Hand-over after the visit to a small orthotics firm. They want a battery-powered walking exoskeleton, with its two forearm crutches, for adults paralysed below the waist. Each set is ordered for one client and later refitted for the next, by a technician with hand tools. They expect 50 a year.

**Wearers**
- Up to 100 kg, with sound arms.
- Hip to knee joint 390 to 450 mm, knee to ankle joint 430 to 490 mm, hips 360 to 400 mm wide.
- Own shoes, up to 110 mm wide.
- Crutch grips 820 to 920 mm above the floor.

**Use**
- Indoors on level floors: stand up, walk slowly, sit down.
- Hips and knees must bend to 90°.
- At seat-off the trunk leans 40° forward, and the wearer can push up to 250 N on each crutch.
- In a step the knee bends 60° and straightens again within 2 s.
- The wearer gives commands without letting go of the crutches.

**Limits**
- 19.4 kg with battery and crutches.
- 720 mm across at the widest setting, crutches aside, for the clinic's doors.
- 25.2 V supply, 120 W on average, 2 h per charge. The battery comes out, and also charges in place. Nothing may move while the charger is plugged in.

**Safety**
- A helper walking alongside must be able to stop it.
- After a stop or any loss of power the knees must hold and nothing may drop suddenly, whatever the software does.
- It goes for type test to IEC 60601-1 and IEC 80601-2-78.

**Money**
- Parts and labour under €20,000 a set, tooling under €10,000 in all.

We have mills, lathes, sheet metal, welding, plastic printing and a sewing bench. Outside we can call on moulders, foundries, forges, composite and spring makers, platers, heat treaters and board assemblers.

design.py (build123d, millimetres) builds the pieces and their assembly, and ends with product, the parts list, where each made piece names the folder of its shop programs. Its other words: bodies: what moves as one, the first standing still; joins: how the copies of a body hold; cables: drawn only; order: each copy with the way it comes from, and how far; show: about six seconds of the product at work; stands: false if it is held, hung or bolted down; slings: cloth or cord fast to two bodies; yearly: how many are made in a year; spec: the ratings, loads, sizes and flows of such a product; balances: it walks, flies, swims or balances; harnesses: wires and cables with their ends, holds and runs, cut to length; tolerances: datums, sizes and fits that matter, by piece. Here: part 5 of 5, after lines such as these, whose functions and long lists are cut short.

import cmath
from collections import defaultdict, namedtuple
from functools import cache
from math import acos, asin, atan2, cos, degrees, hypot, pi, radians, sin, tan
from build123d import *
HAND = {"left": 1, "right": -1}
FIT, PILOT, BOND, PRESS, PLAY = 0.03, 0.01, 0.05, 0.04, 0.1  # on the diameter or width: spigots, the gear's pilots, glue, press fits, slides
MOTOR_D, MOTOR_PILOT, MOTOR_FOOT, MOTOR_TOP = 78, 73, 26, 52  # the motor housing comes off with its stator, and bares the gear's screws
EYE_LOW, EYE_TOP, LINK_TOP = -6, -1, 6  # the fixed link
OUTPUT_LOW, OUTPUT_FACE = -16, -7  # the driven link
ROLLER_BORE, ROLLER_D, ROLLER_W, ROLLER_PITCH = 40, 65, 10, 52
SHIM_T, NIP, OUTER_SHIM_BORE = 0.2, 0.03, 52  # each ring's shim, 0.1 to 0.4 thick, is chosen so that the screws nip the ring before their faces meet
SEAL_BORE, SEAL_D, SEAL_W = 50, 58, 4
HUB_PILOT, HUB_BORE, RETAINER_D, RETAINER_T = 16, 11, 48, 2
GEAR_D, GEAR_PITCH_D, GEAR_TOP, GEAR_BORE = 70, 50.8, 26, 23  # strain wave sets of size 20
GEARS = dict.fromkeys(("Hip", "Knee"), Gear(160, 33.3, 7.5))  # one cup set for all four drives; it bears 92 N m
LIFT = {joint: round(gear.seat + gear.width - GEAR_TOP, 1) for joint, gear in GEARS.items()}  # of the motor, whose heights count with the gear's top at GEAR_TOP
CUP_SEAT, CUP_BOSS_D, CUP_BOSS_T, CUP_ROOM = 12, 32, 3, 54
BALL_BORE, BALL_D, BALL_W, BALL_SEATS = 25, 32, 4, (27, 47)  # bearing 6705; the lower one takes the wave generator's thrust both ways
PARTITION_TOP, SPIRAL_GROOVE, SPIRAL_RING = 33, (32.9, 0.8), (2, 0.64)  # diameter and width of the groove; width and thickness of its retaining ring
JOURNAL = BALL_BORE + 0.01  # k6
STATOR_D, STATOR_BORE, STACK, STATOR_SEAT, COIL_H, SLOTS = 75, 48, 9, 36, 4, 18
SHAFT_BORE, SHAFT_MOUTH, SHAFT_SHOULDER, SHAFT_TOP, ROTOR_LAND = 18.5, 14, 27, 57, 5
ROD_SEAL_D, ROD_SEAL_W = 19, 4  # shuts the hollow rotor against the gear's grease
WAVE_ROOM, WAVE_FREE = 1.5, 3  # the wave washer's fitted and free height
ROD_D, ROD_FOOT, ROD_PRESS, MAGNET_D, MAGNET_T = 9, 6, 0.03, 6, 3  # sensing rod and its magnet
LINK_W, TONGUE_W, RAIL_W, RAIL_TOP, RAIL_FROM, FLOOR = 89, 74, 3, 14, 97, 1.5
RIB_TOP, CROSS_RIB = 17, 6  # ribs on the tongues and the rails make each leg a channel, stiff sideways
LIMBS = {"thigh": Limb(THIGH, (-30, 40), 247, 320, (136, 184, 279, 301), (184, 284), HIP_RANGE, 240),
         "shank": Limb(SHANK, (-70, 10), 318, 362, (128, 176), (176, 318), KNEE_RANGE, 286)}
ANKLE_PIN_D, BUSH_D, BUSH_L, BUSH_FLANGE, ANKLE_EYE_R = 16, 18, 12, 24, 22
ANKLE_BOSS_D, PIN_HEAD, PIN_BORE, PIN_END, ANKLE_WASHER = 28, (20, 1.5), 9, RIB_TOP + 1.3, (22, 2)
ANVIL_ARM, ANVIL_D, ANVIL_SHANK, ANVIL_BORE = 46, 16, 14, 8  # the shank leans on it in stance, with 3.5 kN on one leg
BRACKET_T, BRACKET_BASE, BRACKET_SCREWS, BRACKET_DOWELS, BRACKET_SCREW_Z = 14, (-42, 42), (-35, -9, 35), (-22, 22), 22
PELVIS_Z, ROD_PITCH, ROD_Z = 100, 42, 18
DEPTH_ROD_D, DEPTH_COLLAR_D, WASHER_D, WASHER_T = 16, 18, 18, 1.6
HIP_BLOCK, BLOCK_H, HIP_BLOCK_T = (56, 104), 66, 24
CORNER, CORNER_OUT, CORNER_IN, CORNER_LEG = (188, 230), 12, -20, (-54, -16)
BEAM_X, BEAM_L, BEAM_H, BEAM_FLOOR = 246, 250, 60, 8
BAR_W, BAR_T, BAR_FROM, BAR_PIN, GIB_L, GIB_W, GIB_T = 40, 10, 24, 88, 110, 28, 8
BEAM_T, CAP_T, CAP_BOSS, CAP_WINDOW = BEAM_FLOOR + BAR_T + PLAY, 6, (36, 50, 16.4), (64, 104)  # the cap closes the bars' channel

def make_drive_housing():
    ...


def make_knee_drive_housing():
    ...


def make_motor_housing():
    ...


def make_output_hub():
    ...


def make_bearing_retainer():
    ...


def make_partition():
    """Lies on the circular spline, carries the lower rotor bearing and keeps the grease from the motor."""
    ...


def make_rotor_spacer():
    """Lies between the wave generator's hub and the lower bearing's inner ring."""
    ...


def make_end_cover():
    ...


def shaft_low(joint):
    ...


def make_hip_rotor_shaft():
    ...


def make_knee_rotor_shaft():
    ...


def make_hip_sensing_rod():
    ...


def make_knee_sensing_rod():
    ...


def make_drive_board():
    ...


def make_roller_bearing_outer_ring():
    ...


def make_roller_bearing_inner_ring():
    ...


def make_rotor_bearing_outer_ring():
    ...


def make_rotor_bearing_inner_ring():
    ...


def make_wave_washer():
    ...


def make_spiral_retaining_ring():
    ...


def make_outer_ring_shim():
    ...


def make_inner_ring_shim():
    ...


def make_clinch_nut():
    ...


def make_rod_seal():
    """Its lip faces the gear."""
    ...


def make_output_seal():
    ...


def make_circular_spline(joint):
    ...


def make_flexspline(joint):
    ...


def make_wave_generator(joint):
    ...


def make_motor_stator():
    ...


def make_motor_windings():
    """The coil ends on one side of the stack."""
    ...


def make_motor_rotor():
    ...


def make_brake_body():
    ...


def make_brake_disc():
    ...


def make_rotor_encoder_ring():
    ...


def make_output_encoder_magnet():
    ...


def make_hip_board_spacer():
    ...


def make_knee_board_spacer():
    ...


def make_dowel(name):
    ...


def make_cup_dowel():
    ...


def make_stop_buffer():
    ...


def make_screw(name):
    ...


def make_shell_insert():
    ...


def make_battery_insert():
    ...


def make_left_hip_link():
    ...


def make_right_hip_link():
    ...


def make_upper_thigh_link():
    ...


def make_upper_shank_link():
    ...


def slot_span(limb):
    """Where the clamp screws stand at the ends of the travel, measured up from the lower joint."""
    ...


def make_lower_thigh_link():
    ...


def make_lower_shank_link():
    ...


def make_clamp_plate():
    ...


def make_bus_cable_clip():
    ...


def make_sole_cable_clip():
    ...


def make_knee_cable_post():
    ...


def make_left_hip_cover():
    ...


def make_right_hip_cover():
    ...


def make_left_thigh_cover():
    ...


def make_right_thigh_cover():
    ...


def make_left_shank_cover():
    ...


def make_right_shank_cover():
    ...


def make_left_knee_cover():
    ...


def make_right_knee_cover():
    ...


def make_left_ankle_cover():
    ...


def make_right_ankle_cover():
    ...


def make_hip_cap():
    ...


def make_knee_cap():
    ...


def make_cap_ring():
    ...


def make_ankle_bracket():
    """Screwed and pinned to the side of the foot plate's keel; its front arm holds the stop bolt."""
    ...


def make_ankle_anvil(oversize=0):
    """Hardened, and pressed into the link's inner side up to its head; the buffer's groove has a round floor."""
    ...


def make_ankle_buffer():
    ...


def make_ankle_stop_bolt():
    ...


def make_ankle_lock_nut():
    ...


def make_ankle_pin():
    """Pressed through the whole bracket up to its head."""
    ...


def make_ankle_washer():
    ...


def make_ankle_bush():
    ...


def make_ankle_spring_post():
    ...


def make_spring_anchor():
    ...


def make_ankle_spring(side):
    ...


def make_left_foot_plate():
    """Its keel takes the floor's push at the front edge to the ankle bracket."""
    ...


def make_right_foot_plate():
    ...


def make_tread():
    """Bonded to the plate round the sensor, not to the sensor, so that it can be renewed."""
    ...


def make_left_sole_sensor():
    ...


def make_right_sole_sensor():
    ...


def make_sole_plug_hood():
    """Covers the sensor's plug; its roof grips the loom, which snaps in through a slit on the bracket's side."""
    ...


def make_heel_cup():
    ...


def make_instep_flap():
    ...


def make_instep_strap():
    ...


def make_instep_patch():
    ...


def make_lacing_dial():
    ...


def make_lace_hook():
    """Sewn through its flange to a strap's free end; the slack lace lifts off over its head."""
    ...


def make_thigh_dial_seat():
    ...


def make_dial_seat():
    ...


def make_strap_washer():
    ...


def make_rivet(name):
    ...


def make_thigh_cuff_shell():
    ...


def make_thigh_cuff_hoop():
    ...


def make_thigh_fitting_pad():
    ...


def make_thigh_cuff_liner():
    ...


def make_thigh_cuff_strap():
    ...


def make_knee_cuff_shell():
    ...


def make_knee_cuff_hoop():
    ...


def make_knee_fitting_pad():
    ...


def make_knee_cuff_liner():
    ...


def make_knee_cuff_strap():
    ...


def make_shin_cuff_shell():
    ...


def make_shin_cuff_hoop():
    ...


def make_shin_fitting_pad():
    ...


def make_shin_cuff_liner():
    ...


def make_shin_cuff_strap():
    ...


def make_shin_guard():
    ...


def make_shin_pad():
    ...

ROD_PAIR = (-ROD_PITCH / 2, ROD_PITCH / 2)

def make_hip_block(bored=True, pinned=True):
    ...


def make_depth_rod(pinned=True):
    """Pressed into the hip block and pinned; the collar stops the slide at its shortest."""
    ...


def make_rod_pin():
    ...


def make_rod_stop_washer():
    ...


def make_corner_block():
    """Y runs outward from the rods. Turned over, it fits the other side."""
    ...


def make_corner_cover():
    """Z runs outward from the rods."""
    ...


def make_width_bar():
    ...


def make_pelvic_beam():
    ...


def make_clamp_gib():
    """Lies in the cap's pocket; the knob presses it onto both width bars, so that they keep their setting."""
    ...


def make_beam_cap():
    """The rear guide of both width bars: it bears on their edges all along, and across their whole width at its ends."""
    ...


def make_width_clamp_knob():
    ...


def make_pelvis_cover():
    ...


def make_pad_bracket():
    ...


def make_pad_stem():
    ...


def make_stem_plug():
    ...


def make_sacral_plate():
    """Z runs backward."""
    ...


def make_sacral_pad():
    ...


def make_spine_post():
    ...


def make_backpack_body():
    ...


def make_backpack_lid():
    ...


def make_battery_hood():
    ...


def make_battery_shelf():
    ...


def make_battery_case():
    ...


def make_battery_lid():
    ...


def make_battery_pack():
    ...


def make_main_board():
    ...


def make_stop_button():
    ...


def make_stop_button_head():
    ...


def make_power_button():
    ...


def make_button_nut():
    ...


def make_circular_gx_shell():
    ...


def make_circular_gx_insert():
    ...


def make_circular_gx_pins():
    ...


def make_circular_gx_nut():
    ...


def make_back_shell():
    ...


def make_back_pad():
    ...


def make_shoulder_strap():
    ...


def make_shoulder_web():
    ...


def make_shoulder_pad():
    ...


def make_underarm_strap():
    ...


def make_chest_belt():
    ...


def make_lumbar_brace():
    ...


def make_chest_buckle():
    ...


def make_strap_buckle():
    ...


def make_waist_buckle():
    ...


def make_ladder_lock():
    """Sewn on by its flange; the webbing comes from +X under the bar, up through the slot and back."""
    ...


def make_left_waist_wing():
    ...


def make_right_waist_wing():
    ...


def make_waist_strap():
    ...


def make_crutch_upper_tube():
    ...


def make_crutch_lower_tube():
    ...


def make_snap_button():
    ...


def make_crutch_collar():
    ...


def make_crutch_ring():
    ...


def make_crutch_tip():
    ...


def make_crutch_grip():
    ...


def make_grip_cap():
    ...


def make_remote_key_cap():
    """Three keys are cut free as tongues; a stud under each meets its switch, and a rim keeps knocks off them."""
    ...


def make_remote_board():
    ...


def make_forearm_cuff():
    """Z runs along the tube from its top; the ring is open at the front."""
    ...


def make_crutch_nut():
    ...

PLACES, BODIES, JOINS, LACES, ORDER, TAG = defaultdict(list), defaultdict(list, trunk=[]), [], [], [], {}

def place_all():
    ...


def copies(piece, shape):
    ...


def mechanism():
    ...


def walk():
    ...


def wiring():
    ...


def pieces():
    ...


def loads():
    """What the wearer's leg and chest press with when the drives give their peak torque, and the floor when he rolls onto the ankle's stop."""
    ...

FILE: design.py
def tolerances():
    """Pilots, seats, press fits, slides, and the faces that set a nip, a preload or an end float."""
    def seat(d, z, size, x=0, y=0, **more):
        return {"at": [x - d / 2, y, z], "size": size, "ra": 0.8, **more}

    def pilot(d, z, size):
        return seat(d, z, size, position=0.025)

    def flanks(x, width, z):
        return [{"at": [x, hand * width / 2, z], "place": PLAY / 4} for hand in (1, -1)]

    eye = [seat(ROLLER_D - FIT, EYE_TOP / 2, "js8"), seat(SEAL_D, EYE_LOW + SEAL_W / 2, "H8")]
    features = {
        **{piece: [pilot(GEAR_D, GEARS[joint].seat + 4, "H6"), pilot(MOTOR_PILOT - PILOT, MOTOR_FOOT + LIFT[joint] + 1, "js6"), pilot(ROLLER_D, ROLLER_W / 2, "H6")]
           for piece, joint in (("Drive housing", "Hip"), ("Knee drive housing", "Knee"))},
        "Motor housing": [pilot(MOTOR_PILOT, MOTOR_FOOT + 2, "H7"), pilot(STATOR_D, STATOR_SEAT + 4, "H7")],
        "Partition": [pilot(GEAR_D - PILOT, GEAR_TOP + 1, "js6"), pilot(BALL_D, BALL_SEATS[0] + 2, "H6")],
        "Rotor spacer": [seat(BALL_BORE + PLAY, GEAR_TOP + 0.5, "H9")],
        "End cover": [pilot(STATOR_D - PILOT, MOTOR_TOP - 1, "js6"), pilot(BALL_D, BALL_SEATS[1] + 2, "H7")],
        "Output hub": [pilot(ROLLER_BORE, ROLLER_W / 2, "h6"), seat(SEAL_BORE, OUTPUT_FACE / 2, "h9"), pilot(HUB_PILOT - PILOT, CUP_SEAT + 1, "js6"),
                       seat(HUB_PILOT - PILOT, OUTPUT_FACE - 1, "js6")],
        **{f"{joint} sensing rod": [seat(ROD_FOOT + ROD_PRESS, ROLLER_W, "js6"), seat(ROD_D, GEAR_TOP, "h9")] for joint in GEARS},
        **{f"{joint} rotor shaft": [pilot(GEAR_BORE + PRESS, GEAR_TOP - 2, "js6"), *(pilot(JOURNAL, z + 2, "js6") for z in BALL_SEATS),
                                    seat(ROD_SEAL_D, shaft_low(joint) + 2, "H8")] for joint in GEARS},
        **{f"{side.title()} hip link": eye for side in HAND},
        **{f"Upper {name} link": flanks(limb.clamp, TONGUE_W, 0) for name, limb in LIMBS.items()},
        "Lower thigh link": eye + flanks(slot_span(LIMBS["thigh"])[1], TONGUE_W - PLAY, 0),
        "Lower shank link": [seat(BUSH_D, 0, "H7"), seat(ANVIL_SHANK, 0, "H7", ANVIL_ARM), *flanks(slot_span(LIMBS["shank"])[1], TONGUE_W - PLAY, 0)],
        "Ankle bracket": [seat(ANKLE_PIN_D, 0, "H7")],
        "Ankle anvil": [seat(ANVIL_SHANK + PRESS, 0, "js6")],
        "Ankle pin": [seat(ANKLE_PIN_D + PRESS, OUTPUT_FACE - BRACKET_T / 2, "js6"), seat(ANKLE_PIN_D - FIT, LINK_TOP, "js7")],
        "Pelvic beam": flanks(BAR_PIN, BAR_W, BEAM_FLOOR + BAR_T / 2),
        "Width bar": flanks(BAR_PIN, BAR_W - PLAY, 0),
        "Depth rod": [seat(DEPTH_ROD_D + PRESS, sum(HIP_BLOCK) / 2, "js6"), seat(DEPTH_ROD_D - PLAY, sum(CORNER) / 2, "h7")],
        "Hip block": [{"at": [HIP_BLOCK[1] - 7, y, ROD_Z], "size": "H7", "position": 0.03} for y in ROD_PAIR],
        "Corner block": [{"at": [CORNER[1] - 5, 0, z], "size": "H7", "position": 0.03} for z in ROD_PAIR],
    }
    clamp = [(ROLLER_D / 2 - 2, 0), (ROLLER_D / 2 + 1, EYE_TOP)]
    stacks = {  # radius and height of each face
        **{piece: [(ROLLER_D / 2 + 2, EYE_TOP), (ROLLER_D / 2 - 2, ROLLER_W + SHIM_T - NIP), (CUP_ROOM / 2 + 1, GEARS[joint].seat), (MOTOR_D / 2 - 1, MOTOR_FOOT + LIFT[joint])]
           for piece, joint in (("Drive housing", "Hip"), ("Knee drive housing", "Knee"))},
        **{piece: clamp for piece in ("Left hip link", "Right hip link", "Lower thigh link")},
        "Output hub": [(ROLLER_BORE / 2 + 2, NIP - SHIM_T), (ROLLER_BORE / 2 - 2, ROLLER_W)],
        "Motor housing": [(MOTOR_D / 2 - 1, MOTOR_FOOT), (MOTOR_D / 2 - 0.5, MOTOR_TOP)],
        "Partition": [(BALL_D / 2 + 8, GEAR_TOP), (BALL_D / 2 - 0.5, BALL_SEATS[0]), (BALL_D / 2 + 0.2, BALL_SEATS[0] + BALL_W + SPIRAL_GROOVE[1])],
        "Rotor spacer": [(SHAFT_SHOULDER / 2 - 0.5, z) for z in (GEAR_TOP, BALL_SEATS[0])],
        "End cover": [(MOTOR_D / 2 - 0.5, MOTOR_TOP), (BALL_D / 2 - 1, BALL_SEATS[1] + BALL_W + WAVE_ROOM)],
        **{f"{joint} rotor shaft": [(SHAFT_SHOULDER / 2 - 0.5, z) for z in (BALL_SEATS[0] + BALL_W, BALL_SEATS[1])] for joint in GEARS},
        "Ankle pin": [(PIN_HEAD[0] / 2 - 1, OUTPUT_FACE - BRACKET_T), (ANKLE_PIN_D / 2 - 2, PIN_END)],
        "Ankle bracket": [(PIN_HEAD[0] / 2, hand * BRACKET_T / 2) for hand in (1, -1)],
        "Lower shank link": [(BUSH_FLANGE / 2, EYE_LOW), (BUSH_FLANGE / 2, RIB_TOP)],
        "Pelvic beam": [(BEAM_L / 2 - 4, BEAM_FLOOR), (0, BEAM_T, (BAR_W + BEAM_H) / 4)],
        "Width bar": [(-BEAM_L / 2, hand * BAR_T / 2) for hand in (1, -1)],
    }
    for piece, faces in stacks.items():
        features[piece] = features[piece] + [{"at": [-r, *(y or [0]), z], "place": 0.025} for r, z, *y in faces]
    dowelled = [["Corner block", "Width bar"], ["Hip block", "Depth rod"],
                *([first, f"{side.title()} {second}"] for first, second in (("Hip block", "hip link"), ("Ankle bracket", "foot plate")) for side in HAND)]
    return {**{piece: {"general": "ISO 2768-mK", "features": rows} for piece, rows in features.items()}, "together": dowelled}


place_all()

if __name__ == "__main__":
    assembly = Compound(children=[
        *copies("Pelvic beam", make_pelvic_beam()),  # Pelvic beam
        *copies("Width stop pin", make_dowel("Stop pin")),  # Width stop pin
        *copies("Corner block", make_corner_block()),  # Corner block
        *copies("Width bar", make_width_bar()),  # Width bar
        *copies("Frame dowel", make_dowel("Frame dowel")),  # Frame dowel
        *copies("Bar screw", make_screw("Bar screw")),  # Bar screw
        *copies("Clamp gib", make_clamp_gib()),  # Clamp gib
        *copies("Beam cap", make_beam_cap()),  # Beam cap
        *copies("Frame screw", make_screw("Frame screw")),  # Frame screw
        *copies("Pad bracket", make_pad_bracket()),  # Pad bracket
        *copies("Spine post", make_spine_post()),  # Spine post
        *copies("Short frame screw", make_screw("Short frame screw")),  # Short frame screw
        *copies("Pad stem", make_pad_stem()),  # Pad stem
        *copies("Rod set screw", make_screw("Rod set screw")),  # Rod set screw
        *copies("Stem plug", make_stem_plug()),  # Stem plug
        *copies("Sacral plate", make_sacral_plate()),  # Sacral plate
        *copies("Sacral pad", make_sacral_pad()),  # Sacral pad
        *copies("Drive housing", make_drive_housing()),  # Drive housing
        *copies("Roller bearing outer ring", make_roller_bearing_outer_ring()),  # Roller bearing outer ring
        *copies("Roller bearing inner ring", make_roller_bearing_inner_ring()),  # Roller bearing inner ring
        *copies("Output hub", make_output_hub()),  # Output hub
        *copies("Bearing retainer", make_bearing_retainer()),  # Bearing retainer
        *copies("Hip flexspline", make_flexspline("Hip")),  # Hip flexspline
        *copies("Cup dowel", make_cup_dowel()),  # Cup dowel
        *copies("Cup screw, thread lock", make_screw("Cup screw, thread lock")),  # Cup screw, thread lock
        *copies("Hip sensing rod", make_hip_sensing_rod()),  # Hip sensing rod
        *copies("Output encoder magnet", make_output_encoder_magnet()),  # Output encoder magnet
        *copies("Hip circular spline", make_circular_spline("Hip")),  # Hip circular spline
        *copies("Hip rotor shaft", make_hip_rotor_shaft()),  # Hip rotor shaft
        *copies("Motor rotor", make_motor_rotor()),  # Motor rotor
        *copies("Rotor bearing inner ring", make_rotor_bearing_inner_ring()),  # Rotor bearing inner ring
        *copies("Rotor bearing outer ring", make_rotor_bearing_outer_ring()),  # Rotor bearing outer ring
        *copies("Partition", make_partition()),  # Partition
        *copies("Spiral retaining ring", make_spiral_retaining_ring()),  # Spiral retaining ring
        *copies("Rotor spacer", make_rotor_spacer()),  # Rotor spacer
        *copies("Hip wave generator", make_wave_generator("Hip")),  # Hip wave generator
        *copies("Gear screw, thread lock", make_screw("Gear screw, thread lock")),  # Gear screw, thread lock
        *copies("Motor housing", make_motor_housing()),  # Motor housing
        *copies("Motor stator", make_motor_stator()),  # Motor stator
        *copies("Motor windings", make_motor_windings()),  # Motor windings
        *copies("Wave washer", make_wave_washer()),  # Wave washer
        *copies("Outer ring shim", make_outer_ring_shim()),  # Outer ring shim
        *copies("Inner ring shim", make_inner_ring_shim()),  # Inner ring shim
        *copies("Rod seal", make_rod_seal()),  # Rod seal
        *copies("Clinch nut", make_clinch_nut()),  # Clinch nut
        *copies("End cover", make_end_cover()),  # End cover
        *copies("Motor screw", make_screw("Motor screw")),  # Motor screw
        *copies("Drive screw", make_screw("Drive screw")),  # Drive screw
        *copies("Rotor encoder ring", make_rotor_encoder_ring()),  # Rotor encoder ring
        *copies("Left hip link", make_left_hip_link()),  # Left hip link
        *copies("Eye screw, thread lock", make_screw("Eye screw, thread lock")),  # Eye screw, thread lock
        *copies("Stop pin", make_dowel("Stop pin")),  # Stop pin
        *copies("Output seal", make_output_seal()),  # Output seal
        *copies("Hip block", make_hip_block()),  # Hip block
        *copies("Depth rod", make_depth_rod()),  # Depth rod
        *copies("Rod pin", make_rod_pin()),  # Rod pin
        *copies("Block screw", make_screw("Block screw")),  # Block screw
        *copies("Bus cable clip", make_bus_cable_clip()),  # Bus cable clip
        *copies("Hip board spacer", make_hip_board_spacer()),  # Hip board spacer
        *copies("Drive board", make_drive_board()),  # Drive board
        *copies("Hip board screw", make_screw("Hip board screw")),  # Hip board screw
        *copies("Upper thigh link", make_upper_thigh_link()),  # Upper thigh link
        *copies("Stop buffer", make_stop_buffer()),  # Stop buffer
        *copies("Output screw, thread lock", make_screw("Output screw, thread lock")),  # Output screw, thread lock
        *copies("Knee drive housing", make_knee_drive_housing()),  # Knee drive housing
        *copies("Knee flexspline", make_flexspline("Knee")),  # Knee flexspline
        *copies("Knee sensing rod", make_knee_sensing_rod()),  # Knee sensing rod
        *copies("Knee circular spline", make_circular_spline("Knee")),  # Knee circular spline
        *copies("Knee rotor shaft", make_knee_rotor_shaft()),  # Knee rotor shaft
        *copies("Knee wave generator", make_wave_generator("Knee")),  # Knee wave generator
        *copies("Knee gear screw, thread lock", make_screw("Knee gear screw, thread lock")),  # Knee gear screw, thread lock
        *copies("Brake body", make_brake_body()),  # Brake body
        *copies("Brake disc", make_brake_disc()),  # Brake disc
        *copies("Lower thigh link", make_lower_thigh_link()),  # Lower thigh link
        *copies("Knee cable post", make_knee_cable_post()),  # Knee cable post
        *copies("Knee board spacer", make_knee_board_spacer()),  # Knee board spacer
        *copies("Knee board screw", make_screw("Knee board screw")),  # Knee board screw
        *copies("Upper shank link", make_upper_shank_link()),  # Upper shank link
        *copies("Sole cable clip", make_sole_cable_clip()),  # Sole cable clip
        *copies("Lower shank link", make_lower_shank_link()),  # Lower shank link
        *copies("Ankle bush", make_ankle_bush()),  # Ankle bush
        *copies("Spring anchor", make_spring_anchor()),  # Spring anchor
        *copies("Left foot plate", make_left_foot_plate()),  # Left foot plate
        *copies("Ankle bracket", make_ankle_bracket()),  # Ankle bracket
        *copies("Keel screw, thread lock", make_screw("Keel screw, thread lock")),  # Keel screw, thread lock
        *copies("Left sole sensor", make_left_sole_sensor()),  # Left sole sensor
        *copies("Tread", make_tread()),  # Tread
        *copies("Heel cup", make_heel_cup()),  # Heel cup
        *copies("Heel screw, thread lock", make_screw("Heel screw, thread lock")),  # Heel screw, thread lock
        *copies("Instep flap", make_instep_flap()),  # Instep flap
        *copies("Instep strap", make_instep_strap()),  # Instep strap
        *copies("Instep patch", make_instep_patch()),  # Instep patch
        *copies("Shell rivet", make_rivet("Shell rivet")),  # Shell rivet
        *copies("Lacing dial", make_lacing_dial()),  # Lacing dial
        *copies("Lace hook", make_lace_hook()),  # Lace hook
        *copies("Ankle pin", make_ankle_pin()),  # Ankle pin
        *copies("Ankle washer", make_ankle_washer()),  # Ankle washer
        *copies("Ankle screw, thread lock", make_screw("Ankle screw, thread lock")),  # Ankle screw, thread lock
        *copies("Ankle stop bolt", make_ankle_stop_bolt()),  # Ankle stop bolt
        *copies("Ankle lock nut", make_ankle_lock_nut()),  # Ankle lock nut
        *copies("Ankle anvil", make_ankle_anvil()),  # Ankle anvil
        *copies("Ankle buffer", make_ankle_buffer()),  # Ankle buffer
        *copies("Ankle spring post", make_ankle_spring_post()),  # Ankle spring post
        *copies("Left ankle spring", make_ankle_spring("left")),  # Left ankle spring
        *copies("Clamp plate", make_clamp_plate()),  # Clamp plate
        *copies("Clamp screw", make_screw("Clamp screw")),  # Clamp screw
        *copies("Rod stop washer", make_rod_stop_washer()),  # Rod stop washer
        *copies("Corner cover", make_corner_cover()),  # Corner cover
        *copies("Right hip link", make_right_hip_link()),  # Right hip link
        *copies("Right foot plate", make_right_foot_plate()),  # Right foot plate
        *copies("Right sole sensor", make_right_sole_sensor()),  # Right sole sensor
        *copies("Right ankle spring", make_ankle_spring("right")),  # Right ankle spring
        *copies("Pelvis cover", make_pelvis_cover()),  # Pelvis cover
        *copies("Width clamp knob", make_width_clamp_knob()),  # Width clamp knob
        *copies("Short cover screw", make_screw("Short cover screw")),  # Short cover screw
        *copies("Back shell", make_back_shell()),  # Back shell
        *copies("Shell insert", make_shell_insert()),  # Shell insert
        *copies("Lumbar brace", make_lumbar_brace()),  # Lumbar brace
        *copies("Chest belt", make_chest_belt()),  # Chest belt
        *copies("Chest buckle", make_chest_buckle()),  # Chest buckle
        *copies("Shoulder strap", make_shoulder_strap()),  # Shoulder strap
        *copies("Underarm strap", make_underarm_strap()),  # Underarm strap
        *copies("Strap buckle", make_strap_buckle()),  # Strap buckle
        *copies("Shoulder web", make_shoulder_web()),  # Shoulder web
        *copies("Ladder lock", make_ladder_lock()),  # Ladder lock
        *copies("Belt rivet", make_rivet("Belt rivet")),  # Belt rivet
        *copies("Shoulder pad", make_shoulder_pad()),  # Shoulder pad
        *copies("Back pad", make_back_pad()),  # Back pad
        *copies("Backpack body", make_backpack_body()),  # Backpack body
        *copies("Spine bolt", make_screw("Spine bolt")),  # Spine bolt
        *copies("Stop button", make_stop_button()),  # Stop button
        *copies("Stop button head", make_stop_button_head()),  # Stop button head
        *copies("Button nut", make_button_nut()),  # Button nut
        *copies("Power button", make_power_button()),  # Power button
        *copies("Charge socket", make_circular_gx_shell()),  # Charge socket
        *copies("Charge socket insert", make_circular_gx_insert()),  # Charge socket insert
        *copies("Charge socket pins", make_circular_gx_pins()),  # Charge socket pins
        *copies("Charge socket nut", make_circular_gx_nut()),  # Charge socket nut
        *copies("Main board", make_main_board()),  # Main board
        *copies("Backpack lid", make_backpack_lid()),  # Backpack lid
        *copies("Battery hood", make_battery_hood()),  # Battery hood
        *copies("Battery shelf", make_battery_shelf()),  # Battery shelf
        *copies("Battery lid", make_battery_lid()),  # Battery lid
        *copies("Battery pack", make_battery_pack()),  # Battery pack
        *copies("Battery case", make_battery_case()),  # Battery case
        *copies("Battery insert", make_battery_insert()),  # Battery insert
        *copies("Cover screw", make_screw("Cover screw")),  # Cover screw
        *copies("Battery screw", make_screw("Battery screw")),  # Battery screw
        *copies("Left hip cover", make_left_hip_cover()),  # Left hip cover
        *copies("Left waist wing", make_left_waist_wing()),  # Left waist wing
        *copies("Wing screw, thread lock", make_screw("Wing screw, thread lock")),  # Wing screw, thread lock
        *copies("Hip cap", make_hip_cap()),  # Hip cap
        *copies("Cap ring", make_cap_ring()),  # Cap ring
        *copies("Left knee cover", make_left_knee_cover()),  # Left knee cover
        *copies("Knee cap", make_knee_cap()),  # Knee cap
        *copies("Left thigh cover", make_left_thigh_cover()),  # Left thigh cover
        *copies("Left ankle cover", make_left_ankle_cover()),  # Left ankle cover
        *copies("Left shank cover", make_left_shank_cover()),  # Left shank cover
        *copies("Thigh cuff shell", make_thigh_cuff_shell()),  # Thigh cuff shell
        *copies("Thigh cuff hoop", make_thigh_cuff_hoop()),  # Thigh cuff hoop
        *copies("Hoop rivet", make_rivet("Hoop rivet")),  # Hoop rivet
        *copies("Thigh dial seat", make_thigh_dial_seat()),  # Thigh dial seat
        *copies("Dial seat", make_dial_seat()),  # Dial seat
        *copies("Dial seat rivet", make_rivet("Dial seat rivet")),  # Dial seat rivet
        *copies("Thigh cuff strap", make_thigh_cuff_strap()),  # Thigh cuff strap
        *copies("Strap washer", make_strap_washer()),  # Strap washer
        *copies("Strap rivet", make_rivet("Strap rivet")),  # Strap rivet
        *copies("Thigh cuff liner", make_thigh_cuff_liner()),  # Thigh cuff liner
        *copies("Thigh fitting pad", make_thigh_fitting_pad()),  # Thigh fitting pad
        *copies("Cuff screw, thread lock", make_screw("Cuff screw, thread lock")),  # Cuff screw, thread lock
        *copies("Knee cuff shell", make_knee_cuff_shell()),  # Knee cuff shell
        *copies("Knee cuff hoop", make_knee_cuff_hoop()),  # Knee cuff hoop
        *copies("Knee cuff strap", make_knee_cuff_strap()),  # Knee cuff strap
        *copies("Knee cuff liner", make_knee_cuff_liner()),  # Knee cuff liner
        *copies("Knee fitting pad", make_knee_fitting_pad()),  # Knee fitting pad
        *copies("Shin cuff shell", make_shin_cuff_shell()),  # Shin cuff shell
        *copies("Shin cuff hoop", make_shin_cuff_hoop()),  # Shin cuff hoop
        *copies("Shin cuff strap", make_shin_cuff_strap()),  # Shin cuff strap
        *copies("Shin guard", make_shin_guard()),  # Shin guard
        *copies("Shin pad", make_shin_pad()),  # Shin pad
        *copies("Shin cuff liner", make_shin_cuff_liner()),  # Shin cuff liner
        *copies("Shin fitting pad", make_shin_fitting_pad()),  # Shin fitting pad
        *copies("Sole plug hood", make_sole_plug_hood()),  # Sole plug hood
        *copies("Right hip cover", make_right_hip_cover()),  # Right hip cover
        *copies("Right waist wing", make_right_waist_wing()),  # Right waist wing
        *copies("Right knee cover", make_right_knee_cover()),  # Right knee cover
        *copies("Right thigh cover", make_right_thigh_cover()),  # Right thigh cover
        *copies("Right ankle cover", make_right_ankle_cover()),  # Right ankle cover
        *copies("Right shank cover", make_right_shank_cover()),  # Right shank cover
        *copies("Waist strap", make_waist_strap()),  # Waist strap
        *copies("Waist buckle", make_waist_buckle()),  # Waist buckle
        *copies("Crutch upper tube", make_crutch_upper_tube()),  # Crutch upper tube
        *copies("Crutch grip", make_crutch_grip()),  # Crutch grip
        *copies("Forearm cuff", make_forearm_cuff()),  # Forearm cuff
        *copies("Crutch bolt", make_screw("Crutch bolt")),  # Crutch bolt
        *copies("Crutch nut", make_crutch_nut()),  # Crutch nut
        *copies("Remote board", make_remote_board()),  # Remote board
        *copies("Remote key cap", make_remote_key_cap()),  # Remote key cap
        *copies("Crutch collar", make_crutch_collar()),  # Crutch collar
        *copies("Crutch ring", make_crutch_ring()),  # Crutch ring
        *copies("Crutch lower tube", make_crutch_lower_tube()),  # Crutch lower tube
        *copies("Snap button", make_snap_button()),  # Snap button
        *copies("Crutch tip", make_crutch_tip()),  # Crutch tip
        *copies("Grip cap", make_grip_cap()),  # Grip cap
    ])

product = {
    "name": "Lower limb walking exoskeleton",
    "yearly": 50,
    "pieces": pieces(),
    "bodies": dict(BODIES),
    "joins": JOINS,
    **mechanism(),
    "slings": [[TAG["left hip", "Waist strap"][0], "left hip", "right hip"]],  # the right half, from its wing to the buckle
    "cables": LACES,
    "harnesses": wiring(),
    "tolerances": tolerances(),
    "order": ORDER,
    "show": walk(),
    "balances": True,
    "stands": False,  # it is worn, and the wearer holds the crutches
    "spec": {"grams": 19400, "volts": 25.2, "watts": 120, "run_hours": 2, "loads": loads()},
}
